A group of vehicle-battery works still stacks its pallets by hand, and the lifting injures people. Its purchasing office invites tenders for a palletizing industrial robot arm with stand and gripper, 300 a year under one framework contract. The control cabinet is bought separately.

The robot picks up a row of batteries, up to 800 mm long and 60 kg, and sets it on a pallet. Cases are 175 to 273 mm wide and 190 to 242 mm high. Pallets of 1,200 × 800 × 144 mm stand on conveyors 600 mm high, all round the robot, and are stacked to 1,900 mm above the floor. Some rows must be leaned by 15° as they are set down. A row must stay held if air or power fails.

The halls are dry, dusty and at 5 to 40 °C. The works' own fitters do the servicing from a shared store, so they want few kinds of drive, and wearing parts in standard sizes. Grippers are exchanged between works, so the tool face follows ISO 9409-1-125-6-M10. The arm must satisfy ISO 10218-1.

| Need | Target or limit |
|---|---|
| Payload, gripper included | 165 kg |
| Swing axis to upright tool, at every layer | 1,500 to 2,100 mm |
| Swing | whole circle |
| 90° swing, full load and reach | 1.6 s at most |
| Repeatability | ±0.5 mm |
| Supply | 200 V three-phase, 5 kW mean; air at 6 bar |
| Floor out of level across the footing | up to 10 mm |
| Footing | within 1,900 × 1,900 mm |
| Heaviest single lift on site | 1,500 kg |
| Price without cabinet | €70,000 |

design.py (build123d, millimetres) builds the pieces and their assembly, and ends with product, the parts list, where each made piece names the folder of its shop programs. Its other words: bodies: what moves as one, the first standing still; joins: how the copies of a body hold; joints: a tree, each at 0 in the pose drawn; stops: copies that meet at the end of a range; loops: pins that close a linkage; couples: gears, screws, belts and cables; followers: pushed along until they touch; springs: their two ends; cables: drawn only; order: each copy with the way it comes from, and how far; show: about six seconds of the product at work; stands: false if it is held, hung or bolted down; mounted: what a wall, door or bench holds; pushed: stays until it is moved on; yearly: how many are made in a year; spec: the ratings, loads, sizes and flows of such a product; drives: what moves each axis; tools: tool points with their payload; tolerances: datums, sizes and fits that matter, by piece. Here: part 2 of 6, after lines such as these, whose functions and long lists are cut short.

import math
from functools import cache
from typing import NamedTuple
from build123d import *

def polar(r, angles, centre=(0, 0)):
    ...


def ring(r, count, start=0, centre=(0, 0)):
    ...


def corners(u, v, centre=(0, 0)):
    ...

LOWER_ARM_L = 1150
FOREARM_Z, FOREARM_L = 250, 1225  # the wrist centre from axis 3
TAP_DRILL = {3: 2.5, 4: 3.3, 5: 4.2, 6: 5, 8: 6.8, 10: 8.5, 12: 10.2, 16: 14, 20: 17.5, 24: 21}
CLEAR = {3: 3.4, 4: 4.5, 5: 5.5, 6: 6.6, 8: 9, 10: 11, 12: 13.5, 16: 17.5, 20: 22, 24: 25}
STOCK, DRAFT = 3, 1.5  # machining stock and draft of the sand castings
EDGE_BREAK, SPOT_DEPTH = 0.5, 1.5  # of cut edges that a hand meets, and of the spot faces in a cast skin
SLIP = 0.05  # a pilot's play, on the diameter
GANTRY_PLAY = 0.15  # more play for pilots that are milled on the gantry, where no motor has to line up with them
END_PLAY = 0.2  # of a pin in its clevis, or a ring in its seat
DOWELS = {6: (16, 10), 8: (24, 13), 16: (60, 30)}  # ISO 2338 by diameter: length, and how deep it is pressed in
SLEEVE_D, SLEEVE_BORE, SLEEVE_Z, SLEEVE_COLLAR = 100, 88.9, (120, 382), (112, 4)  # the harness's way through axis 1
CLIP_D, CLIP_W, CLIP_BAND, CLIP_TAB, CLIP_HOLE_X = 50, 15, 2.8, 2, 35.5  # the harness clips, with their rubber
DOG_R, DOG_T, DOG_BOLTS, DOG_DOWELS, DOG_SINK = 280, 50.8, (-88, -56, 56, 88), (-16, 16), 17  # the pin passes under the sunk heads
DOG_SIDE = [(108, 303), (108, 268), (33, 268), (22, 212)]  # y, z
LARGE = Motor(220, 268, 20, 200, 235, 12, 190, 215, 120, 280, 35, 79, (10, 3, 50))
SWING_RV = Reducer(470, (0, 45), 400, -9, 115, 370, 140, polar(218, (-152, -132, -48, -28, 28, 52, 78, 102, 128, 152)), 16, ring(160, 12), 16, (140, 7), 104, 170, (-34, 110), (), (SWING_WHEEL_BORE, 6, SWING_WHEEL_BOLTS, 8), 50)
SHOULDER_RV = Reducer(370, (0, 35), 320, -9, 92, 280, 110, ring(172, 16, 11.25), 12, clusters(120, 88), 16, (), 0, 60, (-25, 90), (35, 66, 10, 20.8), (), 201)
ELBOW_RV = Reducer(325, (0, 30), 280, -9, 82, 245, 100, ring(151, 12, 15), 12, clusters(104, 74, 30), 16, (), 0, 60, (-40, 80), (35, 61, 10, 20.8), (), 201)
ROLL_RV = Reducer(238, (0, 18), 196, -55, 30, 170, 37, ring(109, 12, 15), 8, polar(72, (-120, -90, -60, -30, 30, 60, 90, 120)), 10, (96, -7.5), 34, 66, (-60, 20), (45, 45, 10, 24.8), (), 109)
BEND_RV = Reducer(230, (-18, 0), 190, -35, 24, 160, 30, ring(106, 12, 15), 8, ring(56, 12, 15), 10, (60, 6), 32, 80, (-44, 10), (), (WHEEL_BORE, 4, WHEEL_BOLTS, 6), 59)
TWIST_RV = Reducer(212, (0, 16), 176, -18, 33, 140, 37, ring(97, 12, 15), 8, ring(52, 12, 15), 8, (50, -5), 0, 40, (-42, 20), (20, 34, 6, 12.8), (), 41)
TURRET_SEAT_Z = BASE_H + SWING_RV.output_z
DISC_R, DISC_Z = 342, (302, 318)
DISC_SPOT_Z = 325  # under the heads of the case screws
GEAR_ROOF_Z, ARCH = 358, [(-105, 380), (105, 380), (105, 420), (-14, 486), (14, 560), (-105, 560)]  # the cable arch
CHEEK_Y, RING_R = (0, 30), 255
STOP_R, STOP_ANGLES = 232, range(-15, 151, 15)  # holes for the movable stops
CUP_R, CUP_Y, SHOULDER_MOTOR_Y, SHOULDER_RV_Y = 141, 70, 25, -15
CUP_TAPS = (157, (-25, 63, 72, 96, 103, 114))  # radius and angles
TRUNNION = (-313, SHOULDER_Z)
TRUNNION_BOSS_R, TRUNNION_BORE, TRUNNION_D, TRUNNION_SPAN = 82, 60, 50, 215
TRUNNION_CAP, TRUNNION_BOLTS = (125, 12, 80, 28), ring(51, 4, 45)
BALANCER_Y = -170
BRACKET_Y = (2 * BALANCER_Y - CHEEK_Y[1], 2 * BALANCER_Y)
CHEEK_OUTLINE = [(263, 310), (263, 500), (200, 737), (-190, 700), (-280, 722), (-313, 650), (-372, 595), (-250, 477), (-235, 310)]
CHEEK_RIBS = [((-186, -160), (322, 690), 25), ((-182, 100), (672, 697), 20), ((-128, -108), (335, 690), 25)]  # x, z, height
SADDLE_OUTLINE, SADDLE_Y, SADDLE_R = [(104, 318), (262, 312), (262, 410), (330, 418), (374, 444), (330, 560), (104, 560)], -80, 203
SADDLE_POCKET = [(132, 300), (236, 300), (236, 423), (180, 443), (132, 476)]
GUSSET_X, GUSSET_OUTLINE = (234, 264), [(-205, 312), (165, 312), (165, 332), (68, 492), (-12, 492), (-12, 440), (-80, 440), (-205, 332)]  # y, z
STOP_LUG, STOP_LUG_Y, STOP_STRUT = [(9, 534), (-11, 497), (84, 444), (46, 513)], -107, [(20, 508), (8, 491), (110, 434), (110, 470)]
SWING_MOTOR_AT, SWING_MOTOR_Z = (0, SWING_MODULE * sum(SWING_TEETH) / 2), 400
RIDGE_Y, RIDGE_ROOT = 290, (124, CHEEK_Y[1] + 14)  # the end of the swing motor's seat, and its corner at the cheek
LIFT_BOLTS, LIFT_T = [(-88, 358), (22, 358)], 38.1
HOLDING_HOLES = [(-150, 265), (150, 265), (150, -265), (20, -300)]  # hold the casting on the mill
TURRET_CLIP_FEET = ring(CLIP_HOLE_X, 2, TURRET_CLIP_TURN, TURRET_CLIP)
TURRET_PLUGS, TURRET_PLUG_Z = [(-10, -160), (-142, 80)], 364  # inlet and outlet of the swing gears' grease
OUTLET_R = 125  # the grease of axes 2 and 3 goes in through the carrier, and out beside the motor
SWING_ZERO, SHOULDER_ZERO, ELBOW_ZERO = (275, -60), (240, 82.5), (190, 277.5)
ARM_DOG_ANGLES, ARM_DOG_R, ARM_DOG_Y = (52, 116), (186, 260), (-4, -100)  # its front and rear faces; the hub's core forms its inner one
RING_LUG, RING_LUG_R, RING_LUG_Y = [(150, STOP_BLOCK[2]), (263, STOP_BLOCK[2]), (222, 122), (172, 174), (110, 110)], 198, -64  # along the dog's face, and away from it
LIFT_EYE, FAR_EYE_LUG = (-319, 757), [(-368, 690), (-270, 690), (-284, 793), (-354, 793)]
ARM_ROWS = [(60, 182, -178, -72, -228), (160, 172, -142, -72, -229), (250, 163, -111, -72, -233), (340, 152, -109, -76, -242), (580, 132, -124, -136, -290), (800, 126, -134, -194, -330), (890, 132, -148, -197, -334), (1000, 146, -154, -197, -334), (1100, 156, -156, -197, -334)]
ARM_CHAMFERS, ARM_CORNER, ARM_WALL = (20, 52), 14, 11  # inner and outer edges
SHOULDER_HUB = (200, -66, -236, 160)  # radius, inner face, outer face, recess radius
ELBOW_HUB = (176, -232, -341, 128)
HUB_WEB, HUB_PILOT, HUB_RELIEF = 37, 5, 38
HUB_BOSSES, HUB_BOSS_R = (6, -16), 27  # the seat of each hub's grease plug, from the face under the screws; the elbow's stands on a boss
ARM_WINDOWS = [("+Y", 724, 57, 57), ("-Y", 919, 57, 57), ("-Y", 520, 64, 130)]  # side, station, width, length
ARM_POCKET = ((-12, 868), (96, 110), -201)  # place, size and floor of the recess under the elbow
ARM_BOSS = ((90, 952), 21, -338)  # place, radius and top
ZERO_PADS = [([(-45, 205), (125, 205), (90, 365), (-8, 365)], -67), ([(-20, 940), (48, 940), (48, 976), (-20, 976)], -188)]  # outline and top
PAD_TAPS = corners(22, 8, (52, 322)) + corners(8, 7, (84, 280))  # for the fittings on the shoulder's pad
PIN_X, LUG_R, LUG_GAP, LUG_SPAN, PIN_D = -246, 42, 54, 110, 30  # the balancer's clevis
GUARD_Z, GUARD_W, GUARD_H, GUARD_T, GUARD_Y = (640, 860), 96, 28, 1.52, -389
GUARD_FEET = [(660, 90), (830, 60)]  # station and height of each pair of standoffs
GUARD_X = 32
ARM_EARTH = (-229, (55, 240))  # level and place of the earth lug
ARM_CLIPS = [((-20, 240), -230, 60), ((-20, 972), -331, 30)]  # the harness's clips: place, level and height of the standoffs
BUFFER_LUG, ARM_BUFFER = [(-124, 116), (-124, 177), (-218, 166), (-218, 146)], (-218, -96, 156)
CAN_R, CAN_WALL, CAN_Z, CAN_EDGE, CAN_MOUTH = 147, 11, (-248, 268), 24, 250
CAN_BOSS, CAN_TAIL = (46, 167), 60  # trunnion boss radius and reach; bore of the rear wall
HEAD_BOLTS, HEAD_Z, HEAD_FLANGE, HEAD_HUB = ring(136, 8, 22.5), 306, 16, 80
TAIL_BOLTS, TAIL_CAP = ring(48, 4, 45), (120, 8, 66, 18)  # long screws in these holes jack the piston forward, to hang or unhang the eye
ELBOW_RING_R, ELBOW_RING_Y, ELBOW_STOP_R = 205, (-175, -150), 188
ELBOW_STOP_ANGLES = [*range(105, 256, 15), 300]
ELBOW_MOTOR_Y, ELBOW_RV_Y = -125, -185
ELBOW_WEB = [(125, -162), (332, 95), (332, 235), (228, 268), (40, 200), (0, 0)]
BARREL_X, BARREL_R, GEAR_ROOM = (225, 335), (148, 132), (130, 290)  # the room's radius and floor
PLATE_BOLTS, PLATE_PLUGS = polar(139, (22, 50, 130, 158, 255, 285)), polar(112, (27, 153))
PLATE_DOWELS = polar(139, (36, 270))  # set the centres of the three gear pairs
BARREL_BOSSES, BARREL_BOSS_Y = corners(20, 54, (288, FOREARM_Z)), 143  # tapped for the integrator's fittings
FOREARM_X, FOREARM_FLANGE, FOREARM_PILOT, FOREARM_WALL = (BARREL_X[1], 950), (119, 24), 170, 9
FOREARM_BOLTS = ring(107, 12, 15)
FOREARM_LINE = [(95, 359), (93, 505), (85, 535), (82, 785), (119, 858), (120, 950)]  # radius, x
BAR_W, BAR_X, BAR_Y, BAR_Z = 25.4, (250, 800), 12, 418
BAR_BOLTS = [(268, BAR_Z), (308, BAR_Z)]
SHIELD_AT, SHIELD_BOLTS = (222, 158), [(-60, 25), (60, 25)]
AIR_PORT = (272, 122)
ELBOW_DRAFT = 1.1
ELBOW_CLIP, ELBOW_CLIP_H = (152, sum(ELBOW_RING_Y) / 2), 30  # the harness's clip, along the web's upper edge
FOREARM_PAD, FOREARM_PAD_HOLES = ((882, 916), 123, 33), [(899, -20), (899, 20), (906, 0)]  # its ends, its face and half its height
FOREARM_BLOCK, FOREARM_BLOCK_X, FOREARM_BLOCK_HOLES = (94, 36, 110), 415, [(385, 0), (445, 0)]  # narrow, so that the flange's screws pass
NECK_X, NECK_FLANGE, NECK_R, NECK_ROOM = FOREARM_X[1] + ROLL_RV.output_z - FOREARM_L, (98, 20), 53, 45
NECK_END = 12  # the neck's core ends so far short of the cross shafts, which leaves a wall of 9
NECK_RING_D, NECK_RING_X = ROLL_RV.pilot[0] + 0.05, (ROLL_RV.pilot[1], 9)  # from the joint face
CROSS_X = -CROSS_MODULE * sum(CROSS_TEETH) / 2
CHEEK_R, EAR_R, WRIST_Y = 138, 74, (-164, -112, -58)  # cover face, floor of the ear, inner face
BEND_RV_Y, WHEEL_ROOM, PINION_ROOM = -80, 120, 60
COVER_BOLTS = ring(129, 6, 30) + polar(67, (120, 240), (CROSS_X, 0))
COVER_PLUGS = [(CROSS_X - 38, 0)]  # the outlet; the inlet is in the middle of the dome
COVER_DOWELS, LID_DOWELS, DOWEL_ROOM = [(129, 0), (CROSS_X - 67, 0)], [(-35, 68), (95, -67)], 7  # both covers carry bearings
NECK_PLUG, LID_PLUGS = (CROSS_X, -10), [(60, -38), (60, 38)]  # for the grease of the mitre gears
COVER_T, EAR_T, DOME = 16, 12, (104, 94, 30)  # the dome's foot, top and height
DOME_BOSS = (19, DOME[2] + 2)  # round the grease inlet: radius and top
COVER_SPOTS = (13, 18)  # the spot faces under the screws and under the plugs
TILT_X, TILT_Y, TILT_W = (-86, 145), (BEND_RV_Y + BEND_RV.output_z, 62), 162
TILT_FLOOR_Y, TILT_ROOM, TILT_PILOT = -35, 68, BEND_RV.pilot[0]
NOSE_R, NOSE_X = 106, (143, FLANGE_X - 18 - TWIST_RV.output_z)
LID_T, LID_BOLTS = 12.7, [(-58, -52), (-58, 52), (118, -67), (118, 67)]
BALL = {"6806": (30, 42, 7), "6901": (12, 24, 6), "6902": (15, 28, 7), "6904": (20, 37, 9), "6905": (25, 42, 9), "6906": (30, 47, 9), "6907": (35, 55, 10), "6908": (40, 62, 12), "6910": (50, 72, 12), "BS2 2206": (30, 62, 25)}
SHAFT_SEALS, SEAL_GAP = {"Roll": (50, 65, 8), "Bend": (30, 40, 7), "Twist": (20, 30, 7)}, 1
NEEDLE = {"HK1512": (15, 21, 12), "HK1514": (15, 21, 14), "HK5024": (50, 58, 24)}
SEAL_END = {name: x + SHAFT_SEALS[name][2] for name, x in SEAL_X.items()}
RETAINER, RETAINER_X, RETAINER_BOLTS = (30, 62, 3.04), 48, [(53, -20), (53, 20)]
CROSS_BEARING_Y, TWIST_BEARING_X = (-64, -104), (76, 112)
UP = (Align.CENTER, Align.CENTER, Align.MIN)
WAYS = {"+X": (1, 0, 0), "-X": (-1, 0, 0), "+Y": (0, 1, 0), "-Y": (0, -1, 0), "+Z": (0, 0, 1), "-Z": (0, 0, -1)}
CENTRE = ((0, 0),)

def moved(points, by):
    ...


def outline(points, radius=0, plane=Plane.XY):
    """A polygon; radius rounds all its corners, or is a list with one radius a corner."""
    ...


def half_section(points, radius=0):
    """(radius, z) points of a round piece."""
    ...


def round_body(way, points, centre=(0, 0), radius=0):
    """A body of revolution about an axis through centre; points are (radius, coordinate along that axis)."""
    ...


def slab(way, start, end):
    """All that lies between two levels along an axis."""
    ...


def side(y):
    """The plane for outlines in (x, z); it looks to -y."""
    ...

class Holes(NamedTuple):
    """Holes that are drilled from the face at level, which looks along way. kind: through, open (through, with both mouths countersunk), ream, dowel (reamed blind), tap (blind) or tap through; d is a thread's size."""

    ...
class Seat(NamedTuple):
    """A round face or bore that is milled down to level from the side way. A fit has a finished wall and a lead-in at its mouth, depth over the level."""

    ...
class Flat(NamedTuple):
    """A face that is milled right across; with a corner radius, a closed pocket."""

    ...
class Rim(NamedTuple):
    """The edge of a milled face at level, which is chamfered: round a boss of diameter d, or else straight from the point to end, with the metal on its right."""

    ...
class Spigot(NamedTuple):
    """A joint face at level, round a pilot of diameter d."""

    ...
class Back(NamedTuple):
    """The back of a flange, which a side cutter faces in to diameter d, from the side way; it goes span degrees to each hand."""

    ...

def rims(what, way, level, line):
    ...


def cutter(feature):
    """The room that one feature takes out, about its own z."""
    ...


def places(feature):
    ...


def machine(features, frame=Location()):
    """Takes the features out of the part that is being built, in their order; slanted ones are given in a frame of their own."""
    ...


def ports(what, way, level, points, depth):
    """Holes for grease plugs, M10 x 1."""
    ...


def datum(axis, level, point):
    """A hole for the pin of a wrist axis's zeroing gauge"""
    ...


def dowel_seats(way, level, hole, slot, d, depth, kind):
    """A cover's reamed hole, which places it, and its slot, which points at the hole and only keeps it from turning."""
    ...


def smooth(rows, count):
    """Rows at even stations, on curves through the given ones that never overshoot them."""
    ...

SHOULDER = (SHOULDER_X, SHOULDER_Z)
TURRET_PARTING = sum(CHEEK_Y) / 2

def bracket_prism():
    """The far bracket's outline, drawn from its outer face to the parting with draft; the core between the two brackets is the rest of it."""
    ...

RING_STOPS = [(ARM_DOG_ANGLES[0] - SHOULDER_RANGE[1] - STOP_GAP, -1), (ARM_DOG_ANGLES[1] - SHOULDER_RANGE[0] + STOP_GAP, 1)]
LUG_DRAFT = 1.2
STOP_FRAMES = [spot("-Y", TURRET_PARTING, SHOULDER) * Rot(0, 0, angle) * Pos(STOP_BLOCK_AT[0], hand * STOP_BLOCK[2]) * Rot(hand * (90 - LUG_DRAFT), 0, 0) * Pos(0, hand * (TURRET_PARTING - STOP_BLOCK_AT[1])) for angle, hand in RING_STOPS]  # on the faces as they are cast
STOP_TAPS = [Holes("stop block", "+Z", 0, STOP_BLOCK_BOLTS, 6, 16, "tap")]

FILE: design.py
def turret_skin():
    half, seat = (CHEEK_Y[1] - CHEEK_Y[0]) / 2, TURRET_SEAT_Z - STOCK
    with BuildPart() as skin:
        with BuildSketch(side(TURRET_PARTING)) as cheek:
            add(outline(CHEEK_OUTLINE, [0, 0, 0, 150, 0, 0, 0, 70, 0]))
            with Locations(SHOULDER):
                Circle(RING_R)
            with Locations(TRUNNION):
                Circle(TRUNNION_BOSS_R)
            fillet(cheek.vertices().sort_by_distance((40, 722, 0))[0], 85)
            fillet(cheek.vertices().sort_by_distance((263, 396, 0))[0], 25)
        extrude(amount=half, taper=3, both=True)
        for y, sense in ((CHEEK_Y[1], 1), (CHEEK_Y[0], -1)):
            arch = outline([(sense * x, z) for x, z in ARCH], [8, 8, 8, 15, 12, 80], Plane((0, y, 0), (sense, 0, 0), (0, -sense, 0)))
            extrude(arch, amount=half, taper=3, mode=Mode.SUBTRACT)
        # the cup round the shoulder motor, and the seat of its reducer
        bore, inner = LARGE.pilot / 2 - STOCK, SHOULDER_RV.body / 2 - STOCK
        add(round_body("Y", [(0, 29), (200, 29), (182, 38), (172, CUP_Y), (0, CUP_Y)], SHOULDER, [0, 0, 10, 8, 0]))
        add(round_body("Y", [(0, 1), (202, 1), (192, SHOULDER_RV_Y - STOCK), (0, SHOULDER_RV_Y - STOCK)], SHOULDER))
        add(round_body("Y", [(0, CUP_Y + 1), (CUP_R + 7, CUP_Y + 1), (CUP_R, SHOULDER_MOTOR_Y + STOCK), (bore, SHOULDER_MOTOR_Y + STOCK), (bore - 1, TURRET_PARTING), (bore, -2), (inner - 1, -2), (inner, SHOULDER_RV_Y - STOCK - 1), (0, SHOULDER_RV_Y - STOCK - 1)], SHOULDER), mode=Mode.SUBTRACT)
        # the disc, crowned over the gear room
        add(round_body("Z", [(0, seat), (246, seat), (256, DISC_Z[0] - 6), (DISC_R, DISC_Z[0] + 2), (DISC_R, DISC_Z[1]), (312, DISC_Z[1] + 4), (304, DISC_Z[1] + 9), (200, DISC_SPOT_Z + 14), (168, GEAR_ROOF_Z + 10), (0, GEAR_ROOF_Z + 26)], radius=[0, 0, 0, 3, 3, 0, 0, 10, 20, 0]))
        # the swing motor's seat
        edge, root = RIDGE_ROOT
        extrude(outline([(-edge, DISC_Z[0] + 2), (edge, DISC_Z[0] + 2), (edge, SWING_MOTOR_Z + STOCK + 6), (-edge, SWING_MOTOR_Z + STOCK + 6)], 12, side(root)), amount=root - RIDGE_Y - STOCK, taper=LUG_DRAFT)
        # ribs and bosses of the left face
        for (rear, front), (foot, top), height in CHEEK_RIBS:
            extrude(outline([(rear, foot), (front, foot), (front, top), (rear, top)], 5, side(CHEEK_Y[1] - 1)), amount=-height - 1, taper=4)
        extrude(outline([(-345, 700), (-293, 700), (-302, 778), (-336, 778)], [0, 0, 8, 8], side(TURRET_PARTING)), amount=half - 2, taper=3, both=True)  # lug for a lifting eye
        add(round_body("Y", [(0, 29), (72, 29), (68, BALANCER_Y + TRUNNION_SPAN + STOCK), (0, BALANCER_Y + TRUNNION_SPAN + STOCK)], TRUNNION))
        # the box under the shoulder, its gusset, and the rear stop
        with BuildSketch(side(CHEEK_Y[0] + 1)):
            add(outline(SADDLE_OUTLINE, [0, 0, 12, 40, 0, 0, 0]))
            with Locations(SHOULDER):
                Circle(SADDLE_R, mode=Mode.SUBTRACT)
            add(outline(SADDLE_POCKET, [0, 0, 12, 60, 12]), mode=Mode.SUBTRACT)
        extrude(amount=CHEEK_Y[0] + 1 - SADDLE_Y, taper=1.2)
        with BuildPart():
            with BuildSketch(side(TURRET_PARTING)):
                with Locations((sum(GUSSET_X) / 2, 400)):
                    Rectangle(GUSSET_X[1] - GUSSET_X[0], 300)
            extrude(amount=240, taper=1.1, both=True)
            add(outline_body(GUSSET_OUTLINE), mode=Mode.INTERSECT)
        extrude(outline(STOP_STRUT, 0, side(CHEEK_Y[0] + 1)), amount=CHEEK_Y[0] + 3 - SADDLE_Y, taper=1.2)
        extrude(outline(STOP_LUG, [5, 5, 4, 10], side(CHEEK_Y[0] + 1)), amount=CHEEK_Y[0] + 1 - STOP_LUG_Y, taper=1.2)
        for angle, hand in RING_STOPS:
            with BuildSketch(side(TURRET_PARTING)):
                add(Pos(*SHOULDER) * Rot(0, 0, angle) * outline([(u, hand * v) for u, v in RING_LUG], [0, 0, 200, 0, 0]))
                with Locations(SHOULDER):
                    Circle(RING_LUG_R, mode=Mode.SUBTRACT)
            extrude(amount=TURRET_PARTING - RING_LUG_Y, taper=LUG_DRAFT)
        # the far bracket and its foot
        prism = bracket_prism()
        add(prism & slab("Y", BRACKET_Y[0] - 1, BRACKET_Y[1]))
        add(prism & outline_body([(-180, 290), (BRACKET_Y[0], 290), (BRACKET_Y[0], 420), (BRACKET_Y[1] + 4, 420), (BRACKET_Y[1] + 20, 372), (-200, 345), (-180, 322)]))
        add(round_body("Y", [(0, BRACKET_Y[0] + 1), (68, BRACKET_Y[0] + 1), (65, BALANCER_Y - TRUNNION_SPAN - STOCK), (0, BALANCER_Y - TRUNNION_SPAN - STOCK)], TRUNNION))
    return skin.part


def outline_body(points):
    """An outline in (y, z), drawn right through along x."""
    with BuildPart() as body:
        extrude(outline(points, 0, Plane.YZ), amount=500, both=True)
    return body.part


SWING_FACE = Flat("face for the swing motor", "+Z", SWING_MOTOR_Z, (0, SWING_MOTOR_AT[1] + 27), (254, 280), STOCK + 0.6, 60)


def turret_core():
    """The room of the swing gears, and the well of the swing motor."""
    pilot = SWING_RV.body / 2 - STOCK
    with BuildPart() as core:
        add(round_body("Z", [(0, TURRET_SEAT_Z - 90), (pilot, TURRET_SEAT_Z - 60), (pilot, TURRET_SEAT_Z + 14), (184, DISC_SPOT_Z - 6), (150, GEAR_ROOF_Z - 4), (SLEEVE_D / 2 - 1, GEAR_ROOF_Z - 4), (SLEEVE_D / 2 - 1, GEAR_ROOF_Z + 34), (0, GEAR_ROOF_Z + 34)], radius=[0, 0, 0, 10, 10, 0, 0, 0]))
        with Locations((*SWING_MOTOR_AT, TURRET_SEAT_Z + 22)):
            Cylinder(LARGE.pilot / 2 - STOCK, SWING_MOTOR_Z - TURRET_SEAT_Z, align=UP)
        cast_face = SWING_FACE._replace(level=SWING_MOTOR_Z + STOCK, size=[v + 4 for v in SWING_FACE.size], depth=12)
        add(places(cast_face)[0] * cutter(cast_face))
    return core.part


SEAL = (SLEEVE_D, 120, 12)
DISC_BOLTS = [(x, -y) for x, y in SWING_RV.case_bolts]  # the reducer hangs with its output down
TURRET_SEATS = [
    Seat("face for the swing reducer", "-Z", TURRET_SEAT_Z, CENTRE, 504, 12),
    Seat("pilot for the swing reducer", "-Z", TURRET_SEAT_Z + 10, CENTRE, SWING_RV.body + GANTRY_PLAY, 10, True),
    Seat("face round the seal", "-Z", GEAR_ROOF_Z - 1, CENTRE, SEAL[1] + 16, 4),
    Seat("seat of the sleeve seal", "-Z", GEAR_ROOF_Z - 1 + SEAL[2], CENTRE, SEAL[1], SEAL[2], True),
    Seat("way for the cable sleeve", "-Z", GEAR_ROOF_Z + 28, CENTRE, SLEEVE_D + 4, 20),
    Flat("seat of the stop dog", "-Z", DOG_SIDE[0][1], (-DOG_R, 0), (DOG_T + 4, 2 * DOG_SIDE[0][0] + 20), 16, 10),
    SWING_FACE,
    Seat("pilot for the swing motor", "+Z", SWING_MOTOR_Z - 8, [SWING_MOTOR_AT], LARGE.pilot, 8, True),
    Seat("spot faces of the case screws", "+Z", DISC_SPOT_Z, DISC_BOLTS + TURRET_CLIP_FEET, 28, 28),
    Seat("face under the grease plug", "+Z", TURRET_PLUG_Z, TURRET_PLUGS, 28, 12),
    Seat("face for the shoulder motor", "+Y", SHOULDER_MOTOR_Y, [SHOULDER], 2 * CUP_R - 4, STOCK + 1),
    Seat("pilot for the shoulder motor", "+Y", SHOULDER_MOTOR_Y - 8, [SHOULDER], LARGE.pilot, 8, True),
    Seat("left trunnion face", "+Y", BALANCER_Y + TRUNNION_SPAN, [TRUNNION], 142, STOCK + 1),
    Seat("left trunnion bore", "+Y", CHEEK_Y[0] - 1, [TRUNNION], TRUNNION_BORE, BALANCER_Y + TRUNNION_SPAN + 1, True),
    Flat("face for the lifting block", "+Y", RIDGE_Y, (0, 372), (252, 82), STOCK + 1),
    Seat("face for the shoulder reducer", "-Y", SHOULDER_RV_Y, [SHOULDER], 392, STOCK + 1),
    Seat("pilot for the shoulder reducer", "-Y", SHOULDER_RV_Y + 10, [SHOULDER], SHOULDER_RV.body, 10, True),
    Seat("bore for the shoulder motor, in line with it", "-Y", SHOULDER_MOTOR_Y + 1, [SHOULDER], LARGE.pilot, SHOULDER_MOTOR_Y + 3, True),
    Seat("right trunnion face", "-Y", BALANCER_Y - TRUNNION_SPAN, [TRUNNION], 142, STOCK + 1),
    Seat("right trunnion bore", "-Y", BRACKET_Y[1] + 1, [TRUNNION], TRUNNION_BORE, BALANCER_Y + TRUNNION_SPAN + 1, True),
]
SEAT_CORNERS = [(RIDGE_ROOT[0] - (y - RIDGE_ROOT[1]) * math.tan(math.radians(LUG_DRAFT)), y) for y in (RIDGE_Y + STOCK, 115)]  # along one side of the swing motor's seat
TURRET_RIMS = [
    *(rim for hand in (1, -1) for rim in rims("face for the swing motor", "+Z", SWING_MOTOR_Z, [(hand * x, y) for x, y in SEAT_CORNERS[::hand]])),
    *rims("face for the lifting block", "+Y", RIDGE_Y, [(hand * SEAT_CORNERS[0][0], z) for hand in (1, -1) for z in (338, SWING_MOTOR_Z)[::hand]]),
    Rim("left trunnion face", "+Y", BALANCER_Y + TRUNNION_SPAN, [TRUNNION], 137),
    Rim("right trunnion face", "-Y", BALANCER_Y - TRUNNION_SPAN, [TRUNNION], 131),
]
TURRET_HOLES = [
    Holes("movable stops", "+Y", CHEEK_Y[1], polar(STOP_R, STOP_ANGLES, SHOULDER), CLEAR[16], CHEEK_Y[1], "open"),
    Holes("holding screws", "+Z", 332, HOLDING_HOLES, 10, 38, "tap through"),
    Holes("fittings on the cup", "+Y", CUP_Y, polar(CUP_TAPS[0], CUP_TAPS[1], SHOULDER), 5, 10, "tap"),
    Holes("harness clip", "+Z", DISC_SPOT_Z, TURRET_CLIP_FEET, 6, 12, "tap"),
    ports("swing grease", "+Z", TURRET_PLUG_Z, TURRET_PLUGS, 24),
    ports("shoulder grease", "+Y", SHOULDER_MOTOR_Y, polar(OUTLET_R, [90], SHOULDER), SHOULDER_MOTOR_Y + 3),
    Holes("stop dog", "-Z", DOG_SIDE[0][1], [(-DOG_R, y) for y in DOG_BOLTS], 16, 29, "tap through"),
    Holes("dowels of the stop dog", "-Z", DOG_SIDE[0][1], [(-DOG_R, y) for y in DOG_DOWELS], 16, 29, "ream"),
    Holes("zeroing of axis 1", "+Z", 333, polar(SWING_ZERO[0], SWING_ZERO[1:]), 8, 37, "ream"),
    Holes("zeroing of axis 2", "+Y", CHEEK_Y[1], polar(SHOULDER_ZERO[0], SHOULDER_ZERO[1:], SHOULDER), 8, CHEEK_Y[1], "ream"),
    Holes("swing reducer", "+Z", DISC_SPOT_Z, DISC_BOLTS, CLEAR[16], DISC_SPOT_Z - TURRET_SEAT_Z),
    Holes("swing motor", "+Z", SWING_MOTOR_Z, moved(LARGE.bolts, SWING_MOTOR_AT), 12, 24, "tap"),
    Holes("shoulder motor", "+Y", SHOULDER_MOTOR_Y, moved(LARGE.bolts, SHOULDER), 12, SHOULDER_MOTOR_Y + 3, "tap through"),
    Holes("shoulder reducer", "-Y", SHOULDER_RV_Y, moved(SHOULDER_RV.case_bolts, SHOULDER), 12, 24, "tap"),
    Holes("left trunnion", "+Y", BALANCER_Y + TRUNNION_SPAN, moved(TRUNNION_BOLTS, TRUNNION), 10, 22, "tap"),
    Holes("right trunnion", "-Y", BALANCER_Y - TRUNNION_SPAN, moved(TRUNNION_BOLTS, TRUNNION), 10, 22, "tap"),
    Holes("lifting block", "+Y", RIDGE_Y, LIFT_BOLTS, 12, 20, "tap"),
    Holes("fork pockets", "+Y", CHEEK_Y[1] + 25, [(x, z) for x in (-173, -118) for z in (590, 640)], 10, 20, "tap"),
    Holes("far lifting eye", "-Y", BRACKET_Y[0], [LIFT_EYE], CLEAR[16], BRACKET_Y[1] - BRACKET_Y[0], "open"),
    Holes("lifting eye", "+Y", CHEEK_Y[1] - 2, [LIFT_EYE], CLEAR[16], CHEEK_Y[1] - 4, "open"),
]


def make_turret():
    with BuildPart() as turret:
        add(turret_skin())
        add(turret_core(), mode=Mode.SUBTRACT)
        machine(TURRET_SEATS + TURRET_RIMS + TURRET_HOLES)
        for frame in STOP_FRAMES:
            machine(STOP_TAPS, frame)
    return turret.part


def arm_section(z, front, rear, inner, outer, wall=0):
    """An octagon whose wide faces fall away from the parting at x = 0."""
    front, rear, inner, outer = front - wall, rear + wall, inner - wall, outer + wall
    near, far = (c - 0.6 * wall for c in ARM_CHAMFERS)
    fall = math.tan(math.radians(DRAFT))
    points = [(0, inner), (front - near, inner - fall * front), (front, inner - fall * front - near), (front, outer + far), (front - far, outer + fall * front), (0, outer), (rear + far, outer - fall * rear), (rear, outer + far), (rear, inner + fall * rear - near), (rear + near, inner + fall * rear)]
    return outline(points, [0 if x == 0 else ARM_CORNER for x, _ in points], Plane.XY.offset(z))


def arm_shank(wall=0):
    with BuildPart() as shank:
        loft([arm_section(*row, wall) for row in smooth(ARM_ROWS, 22)])
    return shank.part


HUBS = [(SHOULDER_HUB, SHOULDER_RV, SHOULDER_RV_Y - SHOULDER_RV.output_z, (0, 0)), (ELBOW_HUB, ELBOW_RV, ELBOW_RV_Y - ELBOW_RV.output_z, (0, LOWER_ARM_L))]
HUB_PORTS = [(face - HUB_WEB + boss, centre, HUB_WEB - 5 - boss) for (_, _, face, centre), boss in zip(HUBS, HUB_BOSSES)]  # level, place and length
GUARD_PADS = [(GUARD_Y + height, [(-GUARD_X, z), (GUARD_X, z)]) for z, height in GUARD_FEET]
CLIP_PADS = [(level, ring(CLIP_HOLE_X, 2, 0, centre)) for centre, level, _ in ARM_CLIPS]
ARM_ZEROS = [(ARM_DOG_Y[0] - 3, polar(SHOULDER_ZERO[0], SHOULDER_ZERO[1:])), (ZERO_PADS[1][1] - 2, polar(ELBOW_ZERO[0], ELBOW_ZERO[1:], (0, LOWER_ARM_L)))]


def lower_arm_skin():
    with BuildPart() as skin:
        add(arm_shank())
        for (r, inner, outer, recess), _, _, centre in HUBS:
            add(round_body("Y", [(0, inner), (r - 8, inner), (r, inner - 10), (r, outer + 34), (recess + 18, outer), (0, outer - 12)], centre, [0, 0, 8, 20, 0, 0]))
        for hand in (1, -1):  # the clevis of the balancer's rod
            faces = [BALANCER_Y + hand * (LUG_GAP / 2 - 1), BALANCER_Y + hand * (LUG_SPAN / 2 + STOCK + 3)]
            with BuildPart(mode=Mode.PRIVATE) as lug:
                with BuildSketch(side(sum(faces) / 2)):
                    add(outline([(-165, -85), (-165, 85), *polar(LUG_R, (118, -118), (PIN_X, 0))]))
                    with Locations((PIN_X, 0)):
                        Circle(LUG_R + 0.3)
                extrude(amount=40, both=True)
                extrude(outline([(-160, faces[0]), (-160, faces[1]), (-300, faces[1] - 3 * hand), (-300, faces[0] + 3 * hand)]), amount=100, both=True, mode=Mode.INTERSECT)
            add(lug.part)
        with BuildPart(mode=Mode.PRIVATE) as horn:  # carries the rear buffer
            extrude(outline(BUFFER_LUG, [0, 0, 0, 0], side(ARM_BUFFER[1])), amount=30, both=True)
            extrude(outline([(-120, ARM_BUFFER[1] - 18), (-120, ARM_BUFFER[1] + 18), (-240, ARM_BUFFER[1] + 11), (-240, ARM_BUFFER[1] - 11)]), amount=200, mode=Mode.INTERSECT)
        add(horn.part)
        with BuildPart(mode=Mode.PRIVATE) as dog:  # meets the turret's stop blocks
            (inner, outer), (top, root) = ARM_DOG_R, ARM_DOG_Y
            with BuildSketch(side(top)):
                Circle(outer)
                Circle(inner, mode=Mode.SUBTRACT)
                add(outline([(0, 0), *polar(2 * outer, ARM_DOG_ANGLES)]), mode=Mode.INTERSECT)
            extrude(amount=top - root)
            fall = outer * math.tan(math.radians(DRAFT))
            extrude(outline([(0, top), (outer, top - fall), (outer, root + fall), (0, root), (-outer, root + fall), (-outer, top - fall)]), amount=outer + 1, mode=Mode.INTERSECT)
        add(dog.part)
        for points, top in ZERO_PADS:
            (_, low), (_, high) = points[0], points[-1]
            with BuildPart():
                extrude(outline([(top - 40, low), (top, low), (top, high - (high - low) / 10), (top - 40, high)], 0, Plane.YZ), amount=130, taper=DRAFT, both=True)
                extrude(outline([(x, z + (20 if z > low else -20)) for x, z in points], 0, side(top + 1)), amount=42, mode=Mode.INTERSECT)
        centre, r, top = ARM_BOSS
        add(round_body("Y", [(0, top + 50), (r + 2, top + 50), (r, top), (0, top)], centre, [0, 0, 4, 0]))
    return skin.part


def window_span(way, z):
    """From the middle of the shank out into the core's print."""
    middle = -235 if z < 800 else -265
    return middle, middle + 125 * WAYS[way][1]


def lower_arm_cores():
    """The room in the shank, which hangs in its three windows, and a core on each side of each hub."""
    with BuildPart() as room:
        add(arm_shank(ARM_WALL))
        for (r, inner, _, _), reducer, _, centre in HUBS:
            rim = reducer.body / 2 + 10 + ARM_WALL
            add(round_body("Y", [(0, 0), (r + 13, 0), (r + 13, inner - 13), (rim, inner - 30), (rim, -400), (0, -400)], centre), mode=Mode.SUBTRACT)
        for way, z, width, length in ARM_WINDOWS:
            start, end = window_span(way, z)
            with BuildSketch(side(start)):
                with Locations((0, z)):
                    SlotOverall(length, width, rotation=90) if length > width else Circle(width / 2)
            extrude(amount=start - end)
        centre, r, top = ARM_BOSS
        add(round_body("Y", [(0, top + 50), (r - 6, top + 50), (r - 9, top + ARM_WALL - 1), (0, top + ARM_WALL - 1)], centre, [0, 0, 3, 0]))  # the boss is hollow, as the thin wall can't feed it
    cores = [room.part]
    for ((r, inner, outer, recess), reducer, face, centre), (port, _, _) in zip(HUBS, HUB_PORTS):
        pilot, well, back = reducer.output / 2 - STOCK, reducer.body / 2 + 9, face - HUB_WEB - STOCK
        rim, depth = r + 2, 50 if centre[1] else 66
        cores.append(round_body("Y", [(0, face - 6), (HUB_RELIEF - 6, face - 6), (HUB_RELIEF, face + STOCK), (pilot, face + STOCK), (pilot, face + HUB_PILOT + STOCK), (well, face + HUB_PILOT + STOCK), (well + 1, inner), (rim, inner), (rim, inner + depth), (0, inner + depth + 30)], centre))
        cores.append(round_body("Y", [(0, port - 2), (HUB_BOSS_R, port - 2), (HUB_BOSS_R + 3, back), (recess - 4, back), (recess, outer), (recess + 18, outer), (recess + 18, outer - 40), (0, outer - 65)], centre, [0, 0, 0, 3, 0, 0, 0, 0]))
    return cores

LOWER_ARM_SEATS = [
    *(Seat("rim of the pilot", "+Y", face + HUB_PILOT, [centre], reducer.output + 12, STOCK + 1) for _, reducer, face, centre in HUBS),
    *(Seat("seat of the reducer's output", "+Y", face, [centre], reducer.output + GANTRY_PLAY, HUB_PILOT, True) for _, reducer, face, centre in HUBS),
    *(Seat("faces under the screws", "-Y", face - HUB_WEB, moved(reducer.output_bolts, centre), 36, STOCK + 1) for _, reducer, face, centre in HUBS),
    *(Seat("face under the grease plug", "-Y", level, [centre], 20, 2) for level, centre, _ in HUB_PORTS),
    Flat("recess", "+Y", ARM_POCKET[2], ARM_POCKET[0], ARM_POCKET[1], 14, 12),
    Seat("face under the pin's nut", "+Y", BALANCER_Y + LUG_SPAN / 2, [(PIN_X, 0)], 50, 8),
    Seat("face under the pin's head", "-Y", BALANCER_Y - LUG_SPAN / 2, [(PIN_X, 0)], 50, 8),
    Seat("bore of the balancer pin", "-Y", BALANCER_Y + LUG_SPAN / 2 + 1, [(PIN_X, 0)], PIN_D, LUG_SPAN + 1, True),
    *(Seat("feet of the hose guard", "-Y", level, points, 16, 12) for level, points in GUARD_PADS),
    *(Seat("feet of a harness clip", "-Y", level, points, 16, 12) for level, points in CLIP_PADS),
    Seat("bare face for the earth lug", "-Y", ARM_EARTH[0], ARM_EARTH[1:], 30, 12),
    *(Seat("face round a zeroing hole", "+Y", level, points, 20, 4) for level, points in ARM_ZEROS),
]
LOWER_ARM_HOLES = [
    *(Holes("grease way", "-Y", level, [centre], 9, length) for level, centre, length in HUB_PORTS),
    *(ports("grease port", "-Y", level, [centre], 12) for level, centre, _ in HUB_PORTS),
    *(Holes(f"zeroing of axis {axis}", "+Y", level, points, 8, 10, "dowel") for axis, (level, points) in enumerate(ARM_ZEROS, 2)),
    *(Holes("hose guard", "-Y", level, points, 6, 14, "tap through") for level, points in GUARD_PADS),
    *(Holes("harness clip", "-Y", level, points, 6, 14, "tap through") for level, points in CLIP_PADS),
    Holes("earth lug", "-Y", ARM_EARTH[0], ARM_EARTH[1:], 5, 14, "tap through"),
    Holes("fittings on the pad", "+Y", ZERO_PADS[0][1], PAD_TAPS, 5, 8, "tap"),
    Holes("rear buffer", "-X", ARM_BUFFER[0], [ARM_BUFFER[1:]], 6, 14, "tap"),
    *(Holes("reducer screws", "-Y", face - HUB_WEB, moved(reducer.output_bolts, centre), CLEAR[16], HUB_WEB) for _, reducer, face, centre in HUBS),
]


def make_lower_arm():
    with BuildPart() as arm:
        add(lower_arm_skin())
        for core in lower_arm_cores():
            add(core, mode=Mode.SUBTRACT)
        machine(LOWER_ARM_SEATS + LOWER_ARM_HOLES)
    return arm.part


def balancer_can_skin():
    rear, front = CAN_Z[0], CAN_Z[1] + STOCK
    with BuildPart() as skin:
        revolve(half_section([(0, rear - STOCK), (64, rear - STOCK), (66, rear + 1), (CAN_R, rear + 12), (CAN_R, front), (0, front)], [0, 0, 0, CAN_EDGE, 0, 0]), Axis.Z)
        add(round_body("Y", [(0, -CAN_BOSS[1] - 6), (CAN_BOSS[0], -CAN_BOSS[1] - 2), (CAN_BOSS[0] + 8, -CAN_R + 12), (CAN_BOSS[0] + 8, CAN_R - 12), (CAN_BOSS[0], CAN_BOSS[1] + 2), (0, CAN_BOSS[1] + 6)]))
    return skin.part


def balancer_can_core():
    rear, front, bore, mouth, tail = CAN_Z[0] - STOCK, CAN_Z[1] + STOCK, CAN_R - CAN_WALL, CAN_MOUTH / 2 - STOCK, CAN_TAIL / 2 - STOCK
    return round_body("Z", [(0, rear - 50), (64, rear - 40), (64, rear), (tail, rear), (tail, rear + 21), (66, rear + 21), (bore, rear + 27), (bore, front - 62), (mouth, front - 42), (mouth, front), (CAN_R, front), (CAN_R, front + 50), (0, front + 75)], radius=[0, 0, 0, 0, 0, 0, 12, 0, 0, 0, 0, 0, 0])


CAN_SEATS = [seat for way, hand in (("+Y", 1), ("-Y", -1)) for seat in (Seat("trunnion face", way, hand * CAN_BOSS[1], CENTRE, 2 * CAN_BOSS[0] + 6, 12), Seat("seat of the needle bearing", way, hand * (CAN_BOSS[1] - NEEDLE["HK5024"][2]), CENTRE, NEEDLE["HK5024"][1], NEEDLE["HK5024"][2], True))]
CAN_TURNED = [
    Seat("front", "+Z", CAN_Z[1], CENTRE, 2 * CAN_R + 2, STOCK + 1),
    Seat("mouth", "+Z", CAN_Z[1] - 50, CENTRE, CAN_MOUTH, 50, True),
    Seat("rear", "-Z", CAN_Z[0], CENTRE, 140, STOCK + 1),
    Seat("tail", "-Z", CAN_Z[0] + 22, CENTRE, CAN_TAIL, 22, True),
]
CAN_HOLES = [Holes("head", "+Z", CAN_Z[1], HEAD_BOLTS, 10, 22, "tap"), Holes("tail cap", "-Z", CAN_Z[0], TAIL_BOLTS, 8, 19, "tap through")]


def make_balancer_can():
    with BuildPart() as can:
        add(balancer_can_skin())
        add(balancer_can_core(), mode=Mode.SUBTRACT)
        machine(CAN_TURNED + CAN_SEATS + CAN_HOLES)
    return can.part


FOREARM = (0, FOREARM_Z)


def elbow_prism():
    """The ring and its web, drawn to the parting with draft; what the casting leaves of it is a core."""
    with BuildPart() as prism:
        with BuildSketch(side(0)) as plate:
            Circle(ELBOW_RING_R + 3)
            add(outline(ELBOW_WEB, [0, 20, 20, 20, 0, 0]))
        extrude(amount=-ELBOW_RING_Y[0], taper=ELBOW_DRAFT)
    return prism.part


def elbow_wedge():
    """The beam from the ring to the gear barrel."""
    sections = [(ELBOW_RING_Y[1] - 1, [(150, -122), (324, 98), (324, 225), (232, 225), (229, 100), (146, 50)]), (0, [(236, 22), (324, 118), (324, 225), (235, 225), (232, 98), (222, 62)]), (100, [(268, 100), (320, 140), (320, 215), (241, 215), (239, 140), (243, 116)])]
    with BuildPart() as wedge:
        loft([outline(points, 10, side(y)) for y, points in sections], ruled=True)
    return wedge.part


def elbow_barrel():
    rear, front = BARREL_X[0] - STOCK, BARREL_X[1] + STOCK
    return round_body("X", [(0, rear), (BARREL_R[0], rear), (BARREL_R[0] - 2, 292), (BARREL_R[1] + 1, 318), (BARREL_R[1], front), (0, front + 7)], FOREARM, [0, 0, 20, 20, 0, 0])


def elbow_housing_skin():
    right, left = ELBOW_RING_Y
    bore, well = LARGE.pilot / 2 - STOCK, ELBOW_RV.body / 2 - STOCK
    with BuildPart() as skin:
        add(elbow_prism() & slab("Y", right - 1, left))
        add(round_body("Y", [(0, left - 1), (170, left - 1), (164, left + 11), (148, left + 12), (141, ELBOW_MOTOR_Y + STOCK), (0, ELBOW_MOTOR_Y + STOCK)], radius=[0, 0, 5, 5, 0, 0]))
        add(round_body("Y", [(0, right + 1), (171, right + 1), (167, ELBOW_RV_Y - STOCK), (0, ELBOW_RV_Y - STOCK)]))
        add(round_body("Y", [(0, ELBOW_MOTOR_Y + STOCK + 1), (bore - 1, ELBOW_MOTOR_Y + STOCK + 1), (bore, -154), (well - 2, -154), (well, ELBOW_RV_Y - STOCK - 1), (0, ELBOW_RV_Y - STOCK - 1)], radius=[0, 0, 0, 5, 0, 0]), mode=Mode.SUBTRACT)
        add(elbow_wedge())
        pocket = loft([outline(points, 8, side(y)) for y, points in ((right - 1, [(196, -26), (300, 100), (246, 100)]), (-40, [(240, 36), (290, 96), (254, 96)]))], mode=Mode.PRIVATE)
        add(pocket, mode=Mode.SUBTRACT)
        add(elbow_barrel())
        for centre in BARREL_BOSSES:
            add(round_body("Y", [(0, 112), (14, 112), (12, BARREL_BOSS_Y), (0, BARREL_BOSS_Y)], centre, [0, 0, 2, 0]))
        extrude(outline([(246, 380), (330, 372), (326, BAR_Z + 16), (250, BAR_Z + 16)], [0, 0, 8, 8], side(0)), amount=BAR_Y, taper=3, both=True)  # lug for the hose bar
    return skin.part


def elbow_housing_core():
    rear, front, (room, floor) = BARREL_X[0] - STOCK, BARREL_X[1], GEAR_ROOM
    bore, pilot = BALL["6910"][1] / 2 - 8, FOREARM_PILOT / 2 - STOCK
    return round_body("X", [(0, rear - 70), (room, rear - 48), (room, floor - STOCK), (bore, floor - STOCK), (bore, floor + 25), (pilot - 8, floor + 25), (pilot, front - 8), (pilot, front + 45), (0, front + 60)], FOREARM, [0, 0, 4, 0, 0, 8, 0, 0, 0])


ELBOW_SEATS = [
    Seat("face for the elbow motor", "+Y", ELBOW_MOTOR_Y, CENTRE, 286, STOCK + 1),
    Seat("pilot for the elbow motor", "+Y", ELBOW_MOTOR_Y - 8, CENTRE, LARGE.pilot, 8, True),
    Seat("face for the elbow reducer", "-Y", ELBOW_RV_Y, CENTRE, 342, STOCK + 1),
    Seat("pilot for the elbow reducer", "-Y", ELBOW_RV_Y + 10, CENTRE, ELBOW_RV.body, 10, True),
    Seat("bore for the elbow motor, in line with it", "-Y", ELBOW_MOTOR_Y + 1, CENTRE, LARGE.pilot, 30, True),
    Seat("face for the motor plate", "-X", BARREL_X[0], [FOREARM], 2 * BARREL_R[0] + 2, STOCK + 1),
    Seat("face round the bearing", "-X", GEAR_ROOM[1], [FOREARM], 144, STOCK + 1),
    Seat("seat of the roll shaft's bearing", "-X", GEAR_ROOM[1] + BALL["6910"][2], [FOREARM], BALL["6910"][1], BALL["6910"][2], True),
    Seat("seat of its seal", "-X", SEAL_END["Roll"], [FOREARM], SHAFT_SEALS["Roll"][1], SHAFT_SEALS["Roll"][2] + SEAL_GAP, True),
    Seat("face for the forearm", "+X", BARREL_X[1], [FOREARM], 2 * BARREL_R[1] + 4, 14),
    Seat("pilot for the forearm", "+X", BARREL_X[1] - 7, [FOREARM], FOREARM_PILOT, 7, True),
]
ELBOW_RIMS = [
    Rim("face for the elbow reducer", "-Y", ELBOW_RV_Y, CENTRE, 336),
    Rim("face for the forearm", "+X", BARREL_X[1], [FOREARM], 2 * BARREL_R[1]),
]
ELBOW_HOLES = [
    Holes("movable stops", "+Y", ELBOW_RING_Y[1], polar(ELBOW_STOP_R, ELBOW_STOP_ANGLES), CLEAR[12], ELBOW_RING_Y[1] - ELBOW_RING_Y[0], "open"),
    Holes("forearm screws that are drilled through, to hold the casting", "+X", BARREL_X[1], moved(FOREARM_BOLTS[::3], FOREARM), TAP_DRILL[10], BARREL_X[1] - GEAR_ROOM[1] + STOCK + 1),
    Holes("elbow motor", "+Y", ELBOW_MOTOR_Y, LARGE.bolts, 12, 30, "tap through"),
    Holes("elbow reducer", "-Y", ELBOW_RV_Y, ELBOW_RV.case_bolts, 12, 24, "tap"),
    Holes("motor plate", "-X", BARREL_X[0], moved(PLATE_BOLTS, FOREARM), 8, 19, "tap"),
    Holes("forearm", "+X", BARREL_X[1], moved(FOREARM_BOLTS, FOREARM), 10, 22, "tap"),
    Holes("hose bar", "+Y", BAR_Y, BAR_BOLTS, 8, 2 * BAR_Y, "tap through"),
    Holes("spare air port", "+Y", 100, [AIR_PORT], 16, 14, "tap"),
    Holes("hose shield", "-Y", ELBOW_RING_Y[0], moved(SHIELD_BOLTS, SHIELD_AT), 5, 11, "tap"),
    Holes("fittings", "+Y", BARREL_BOSS_Y, BARREL_BOSSES, 8, 11, "tap"),
    Holes("bearing retainers", "-X", GEAR_ROOM[1], moved(corners(*RETAINER_BOLTS[1]), FOREARM), 5, 10, "tap"),
    ports("elbow grease", "+Y", ELBOW_MOTOR_Y, polar(OUTLET_R, [180]), 30),
    Holes("zeroing of axis 3", "+Y", ELBOW_RING_Y[1], polar(ELBOW_ZERO[0], ELBOW_ZERO[1:]), 8, ELBOW_RING_Y[1] - ELBOW_RING_Y[0], "ream"),
]
ELBOW_DOWELS = [Holes("dowels of the motor plate", "-X", BARREL_X[0], moved(PLATE_DOWELS, FOREARM), 8, DOWELS[8][1], "dowel")]
WEB_END, WEB_START = (Vector(x, 0, z) for x, z in ELBOW_WEB[3:5])
ELBOW_CLIP_FRAME = Pos(WEB_START) * Rot(0, -(WEB_END - WEB_START).get_angle(Vector(1, 0, 0)), 0) * Rot(ELBOW_DRAFT, 0, 0)  # on the face as it is cast
ELBOW_CLIP_HOLES = [Holes("harness clip", "+Z", 0, ring(CLIP_HOLE_X, 2, 0, ELBOW_CLIP), 6, 12, "tap")]


def make_elbow_housing():
    with BuildPart() as housing:
        add(elbow_housing_skin())
        add(elbow_housing_core(), mode=Mode.SUBTRACT)
        machine(ELBOW_SEATS + ELBOW_RIMS + ELBOW_HOLES + ELBOW_DOWELS)
        machine(ELBOW_CLIP_HOLES, ELBOW_CLIP_FRAME)
    return housing.part


def forearm_skin():
    (rear, front), (flange, thick) = FOREARM_X, FOREARM_FLANGE
    spigot = FOREARM_PILOT / 2 + STOCK
    ends = [(0, rear - 20), (spigot, rear - 6 - STOCK), (spigot + 1, rear - STOCK - 4), (flange, rear - STOCK), (flange, rear + thick - 2), (FOREARM_LINE[0][0] + 1, rear + thick + 3)]
    line = [*FOREARM_LINE[1:-1], (FOREARM_LINE[-1][0] - 1, front + STOCK), (0, front + STOCK + 10)]
    with BuildPart() as skin:
        add(round_body("X", ends + line, radius=[0, 0, 0, 0, 2, 2, 40, 40, 30, 40, 0, 0]))
        (start, end), face, half = FOREARM_PAD
        for hand in (1, -1):  # pads for the integrator's fittings
            extrude(outline([(start, hand * 105), (end, hand * 105), (end, hand * face), (start, hand * face)], 3), amount=half, taper=DRAFT, both=True)
        extrude(Pos(0, 0, 80) * rectangle(*FOREARM_BLOCK[:2], 5, (FOREARM_BLOCK_X, 0)), amount=FOREARM_BLOCK[2] - 80, taper=DRAFT)
    return skin.part


def forearm_core():
    (rear, front), well = FOREARM_X, ROLL_RV.body / 2 - STOCK
    line = [(r - FOREARM_WALL, x) for r, x in FOREARM_LINE[1:4]]
    return round_body("X", [(0, rear - 90), (74, rear - 76), (74, rear + 24), (85, rear + 50), *line, (well + 12, 864), (well + 12, front - 52), (well, front - 36), (well, front + 60), (0, front + 78)], radius=[0, 0, 10, 10, 40, 40, 30, 20, 6, 6, 0, 0])


FOREARM_SEATS = [
    Seat("end of the spigot", "-X", FOREARM_X[0] - 6, CENTRE, FOREARM_PILOT + 12, 12),
    Seat("face for the roll reducer", "+X", FOREARM_X[1], CENTRE, 244, 12),
    Seat("pilot for the roll reducer", "+X", FOREARM_X[1] - 46, CENTRE, ROLL_RV.body, 46, True),
    Spigot("joint face", "-X", FOREARM_X[0], CENTRE, FOREARM_PILOT - SLIP - GANTRY_PLAY, 6, 2 * FOREARM_FLANGE[0] + 4),
    Back("face under the screws", "-X", FOREARM_X[0] + FOREARM_FLANGE[1] - 3, CENTRE, 196, 8, 63),
]
FOREARM_HOLES = [
    Holes("flange", "-X", FOREARM_X[0], FOREARM_BOLTS, CLEAR[10], FOREARM_FLANGE[1]),
    Holes("roll reducer", "+X", FOREARM_X[1], ROLL_RV.case_bolts, 8, 21, "tap"),
    *(Holes("fittings", way, hand * FOREARM_PAD[1], FOREARM_PAD_HOLES, 5, 7, "tap") for way, hand in (("+Y", 1), ("-Y", -1))),
    Holes("fittings on the block", "+Z", FOREARM_BLOCK[2], FOREARM_BLOCK_HOLES, 8, 12, "tap"),
    datum(4, FOREARM_FLANGE[0], (FOREARM_X[1] - 15, 0)),
]


def make_forearm():
    with BuildPart() as forearm:
        add(forearm_skin())
        add(forearm_core(), mode=Mode.SUBTRACT)
        machine(FOREARM_SEATS + FOREARM_HOLES)
    return forearm.part


CROSS = (CROSS_X, 0)


def wrist_housing_skin():
    cover, floor, inner = WRIST_Y
    flange, thick = NECK_FLANGE
    with BuildPart() as skin:
        add(round_body("Y", [(0, cover - STOCK), (CHEEK_R, cover - STOCK), (CHEEK_R, -98), (124, inner - 4), (0, inner + 16)], radius=[0, 0, 25, 5, 0]))
        add(round_body("Y", [(0, cover - STOCK), (EAR_R, cover - STOCK), (EAR_R, floor - 2), (NECK_R, floor + 3), (NECK_R, 14), (30, 27), (0, 32)], CROSS, [0, 0, 4, 4, 12, 20, 0]))
        add(round_body("X", [(0, NECK_X - STOCK - 14), (flange, NECK_X - STOCK), (flange, NECK_X + thick + 1), (NECK_R + 6, NECK_X + thick + 7), (NECK_R - 1, CROSS_X - 3), (0, CROSS_X + 5)], radius=[0, 0, 2, 6, 8, 0]))
        # the web that carries the cheek
        with BuildSketch():
            add(outline([(NECK_X + 10, -30), (NECK_X + 10, -92), (CROSS_X - 35, floor - 6), (-100, floor - 6), (-100, inner - 5), (-136, inner + 4), (CROSS_X + 20, -30)], 4))
        extrude(amount=46, taper=2, both=True)
    return skin.part


def wrist_housing_cores():
    cover, floor, inner = WRIST_Y
    pilot = BEND_RV.body / 2 - STOCK
    with BuildPart() as gears:
        add(round_body("Y", [(0, cover - 70), (CHEEK_R, cover - 45), (CHEEK_R, cover - STOCK), (WHEEL_ROOM, cover - STOCK), (WHEEL_ROOM, BEND_RV_Y - STOCK), (pilot, BEND_RV_Y - STOCK), (pilot, inner + 30), (0, inner + 46)]))
        add(round_body("Y", [(0, cover - 58), (EAR_R, cover - 45), (EAR_R, cover - STOCK), (PINION_ROOM, cover - STOCK), (PINION_ROOM, floor - 9), (20, floor - 9), (20, -60), (NECK_ROOM, -60), (NECK_ROOM, 10), (26, 19), (0, 22)], CROSS))
        add(round_body("X", [(0, NECK_X - 70), (NECK_ROOM - 0.5, NECK_X - 62), (NECK_ROOM - 0.5, CROSS_X - NECK_END), (0, CROSS_X - NECK_END + 7)], radius=[0, 0, 3, 0]))
    return [gears.part]


WRIST_SEATS = [
    Flat("face for the cover", "-Y", WRIST_Y[0], (-55, 0), (390, 280), STOCK + 1),
    Seat("face for the bend reducer", "-Y", BEND_RV_Y, CENTRE, BEND_RV.flange + 6, STOCK + 1),
    Seat("pilot for the bend reducer", "-Y", WRIST_Y[2] + 3, CENTRE, BEND_RV.body, WRIST_Y[2] + 3 - BEND_RV_Y, True),
    Seat("face round the bearing", "-Y", CROSS_BEARING_Y[1] - 14, [CROSS], 84, STOCK + 1),
    Seat("seat of the outer bearing", "-Y", CROSS_BEARING_Y[1], [CROSS], BALL["6908"][1], 14, True),
    Seat("seat of the inner bearing", "-Y", CROSS_BEARING_Y[0], [CROSS], BALL["6907"][1], CROSS_BEARING_Y[0] - CROSS_BEARING_Y[1], True),
    Seat("lip behind the bearing", "-Y", -59, [CROSS], 49, 6),
    Seat("face for the roll reducer", "-X", NECK_X, CENTRE, 2 * NECK_FLANGE[0] + 4, 14),
    Seat("pilot for the neck ring", "-X", NECK_X + NECK_RING_X[1] + END_PLAY, CENTRE, NECK_RING_D + SLIP, NECK_RING_X[1] + END_PLAY, True),
    Back("face under the screws", "-X", NECK_X + NECK_FLANGE[1], CENTRE, 124, 8, 100, 120),
]
WRIST_HOLES = [
    Holes("flange", "-X", NECK_X, ROLL_RV.output_bolts, CLEAR[10], NECK_FLANGE[1]),
    Holes("bend reducer", "-Y", BEND_RV_Y, BEND_RV.case_bolts, 8, 23, "tap through"),
    Holes("cover", "-Y", WRIST_Y[0], COVER_BOLTS, 6, 16, "tap"),
    *(ports("mitre grease", way, hand * NECK_R, [NECK_PLUG], NECK_R - NECK_ROOM + 1) for way, hand in (("+Z", 1), ("-Z", -1))),
    datum(4, NECK_FLANGE[0], (NECK_X + NECK_FLANGE[1] / 2, 0)),
    datum(5, CHEEK_R, (0, -130)),
]
WRIST_DOWELS = [Holes("dowels of the cover", "-Y", WRIST_Y[0], COVER_DOWELS, 6, DOWELS[6][1], "dowel")]


def make_wrist_housing():
    with BuildPart() as housing:
        add(wrist_housing_skin())
        for core in wrist_housing_cores():
            add(core, mode=Mode.SUBTRACT)
        machine(WRIST_SEATS + WRIST_HOLES + WRIST_DOWELS)
    return housing.part


def wrist_cover_skin():
    """Lies on z = 0, with its dome up."""
    with BuildPart() as skin:
        revolve(half_section([(0, -STOCK), (CHEEK_R, -STOCK), (CHEEK_R - 1, COVER_T), (DOME[0], COVER_T), (DOME[1], DOME[2]), (DOME_BOSS[0] + 2, DOME[2]), DOME_BOSS, (0, DOME_BOSS[1])], [0, 0, 3, 4, 6, 3, 0, 0]), Axis.Z)
        add(round_body("Z", [(0, -STOCK), (EAR_R, -STOCK), (EAR_R - 1, EAR_T), (0, EAR_T)], CROSS, [0, 0, 3, 0]))
    return skin.part


def wrist_cover_core():
    return round_body("Z", [(0, -30), (88, -30), (92, -STOCK), (86, DOME[2] - 8), (28, DOME[2] - 8), (25, 2), (15, 2), (14, 12), (0, 12)], radius=[0, 0, 0, 5, 3, 0, 0, 0, 0])


COVER_SCREW_SEATS = [(COVER_T - SPOT_DEPTH, COVER_BOLTS[:6]), (EAR_T - SPOT_DEPTH, COVER_BOLTS[6:])]  # level and places
COVER_PLUG_SEATS = [(EAR_T - SPOT_DEPTH, COVER_PLUGS), (DOME_BOSS[1] - SPOT_DEPTH, CENTRE)]
COVER_SEATS = [
    Flat("joint face", "-Z", 0, (-55, 0), (390, 280), STOCK + 1),
    Seat("face of the boss", "-Z", 5, CENTRE, 56, 4),
    Seat("seat of the through shaft's bearing", "-Z", 5 + BALL["6904"][2], CENTRE, BALL["6904"][1], BALL["6904"][2], True),
    Seat("room for the inner ring", "-Z", 6 + BALL["6904"][2], CENTRE, 31, 2),
    Seat("seat of the cross shaft's bearing", "-Z", BALL["6902"][2], [CROSS], BALL["6902"][1], BALL["6902"][2], True),
    Seat("room for the inner ring", "-Z", 1 + BALL["6902"][2], [CROSS], 23, 2),
    *(Seat("faces under the screws", "+Z", level, points, COVER_SPOTS[0], SPOT_DEPTH + 1) for level, points in COVER_SCREW_SEATS),
    *(Seat("face under a grease plug", "+Z", level, points, COVER_SPOTS[1], SPOT_DEPTH + 1) for level, points in COVER_PLUG_SEATS),
]
COVER_HOLES = [Holes("screws", "+Z", COVER_T, COVER_BOLTS, CLEAR[6], COVER_T), ports("grease outlet", "+Z", EAR_T, COVER_PLUGS, EAR_T), ports("grease inlet", "+Z", DOME_BOSS[1], CENTRE, 18)]
COVER_DOWEL_HOLES = dowel_seats("-Z", 0, *COVER_DOWELS[::-1], 6, DOWEL_ROOM, "dowel")


def make_wrist_cover():
    with BuildPart() as cover:
        add(wrist_cover_skin())
        add(wrist_cover_core(), mode=Mode.SUBTRACT)
        machine(COVER_SEATS + COVER_HOLES + COVER_DOWEL_HOLES)
    return cover.part


def tilting_body_skin():
    (rear, front), (right, left), half = TILT_X, TILT_Y, TILT_W / 2
    more = STOCK + half * math.tan(math.radians(DRAFT))
    with BuildPart() as skin:
        extrude(outline([(rear, right - more), (front, right - more), (front, left + more), (rear, left + more)]), amount=half, taper=DRAFT, both=True)
        extrude(outline([(rear - 6, -36), (-50, -half), (front + 5, -half), (front + 5, half), (-50, half), (rear - 6, 36)], [20, 30, 0, 0, 30, 20], Plane.XZ), amount=100, both=True, mode=Mode.INTERSECT)
        add(round_body("X", [(0, 116), (NOSE_R, NOSE_X[0]), (NOSE_R, NOSE_X[1] + STOCK), (0, NOSE_X[1] + STOCK + 15)], radius=[0, 4, 0, 0]))
    return skin.part


def tilting_body_cores():
    floor = TILT_FLOOR_Y + STOCK
    with BuildPart() as room:
        with BuildSketch(side(floor)):
            Circle(TILT_ROOM)
            with Locations((60, 0)):
                RectangleRounded(110, 112, 14)
        extrude(amount=floor - TILT_Y[1] - 50)
        with BuildSketch(Plane.YZ.offset(TWIST_BEARING_X[0] - 5)):  # the boss round the twist shaft's bearings
            Circle(33)
        extrude(amount=60, mode=Mode.SUBTRACT)
    well = TWIST_RV.body / 2 - STOCK
    back = NOSE_X[1] + TWIST_RV.back - 2
    return [room.part, round_body("X", [(0, TWIST_BEARING_X[0] - 12), (16, TWIST_BEARING_X[0] - 12), (16, TWIST_BEARING_X[0]), (19, back - 14), (44, back - 14), (56, back), (well, back), (well, NOSE_X[1] + 50), (0, NOSE_X[1] + 65)])]


TILT_SEATS = [
    Flat("face for the bend reducer", "-Y", TILT_Y[0], (17, 0), (210, 166), 12),
    Seat("pilot for the bend reducer", "-Y", TILT_FLOOR_Y + STOCK + 1, CENTRE, TILT_PILOT, TILT_FLOOR_Y + STOCK + 1 - TILT_Y[0], True),
    Flat("face for the side cover", "+Y", TILT_Y[1], (22, 0), (220, 166), 12),
    Seat("floor under the screws", "+Y", TILT_FLOOR_Y, CENTRE, 2 * TILT_ROOM - 4, STOCK + 1),
    Seat("face for the twist reducer", "+X", NOSE_X[1], CENTRE, 2 * NOSE_R + 4, 10),
    Seat("pilot for the twist reducer", "+X", NOSE_X[1] + TWIST_RV.back - 1, CENTRE, TWIST_RV.body, 1 - TWIST_RV.back, True),
    Seat("seat of the front bearing", "+X", TWIST_BEARING_X[1], CENTRE, BALL["6906"][1], NOSE_X[1] + TWIST_RV.back - 16 - TWIST_BEARING_X[1], True),
    Seat("seat of the rear bearing", "+X", TWIST_BEARING_X[0], CENTRE, BALL["6905"][1], TWIST_BEARING_X[1] - TWIST_BEARING_X[0], True),
    Seat("lip behind the bearing", "+X", TWIST_BEARING_X[0] - 6, CENTRE, 36, 7),
]
TILT_HOLES = [
    Holes("bend reducer", "-Y", TILT_Y[0], BEND_RV.output_bolts, CLEAR[10], TILT_FLOOR_Y - TILT_Y[0]),
    Holes("side cover", "+Y", TILT_Y[1], LID_BOLTS, 6, 15, "tap"),
    Holes("twist reducer", "+X", NOSE_X[1], TWIST_RV.case_bolts, 8, 16, "tap"),
    datum(5, TILT_W / 2, (0, 0)),
    datum(6, NOSE_R, (sum(NOSE_X) / 2, 0)),
]
TILT_DOWELS = [Holes("dowels of the side cover", "+Y", TILT_Y[1], LID_DOWELS, 6, DOWELS[6][1], "dowel")]


def make_tilting_body():
    with BuildPart() as body:
        add(tilting_body_skin())
        for core in tilting_body_cores():
            add(core, mode=Mode.SUBTRACT)
        machine(TILT_SEATS + TILT_HOLES + TILT_DOWELS)
    return body.part
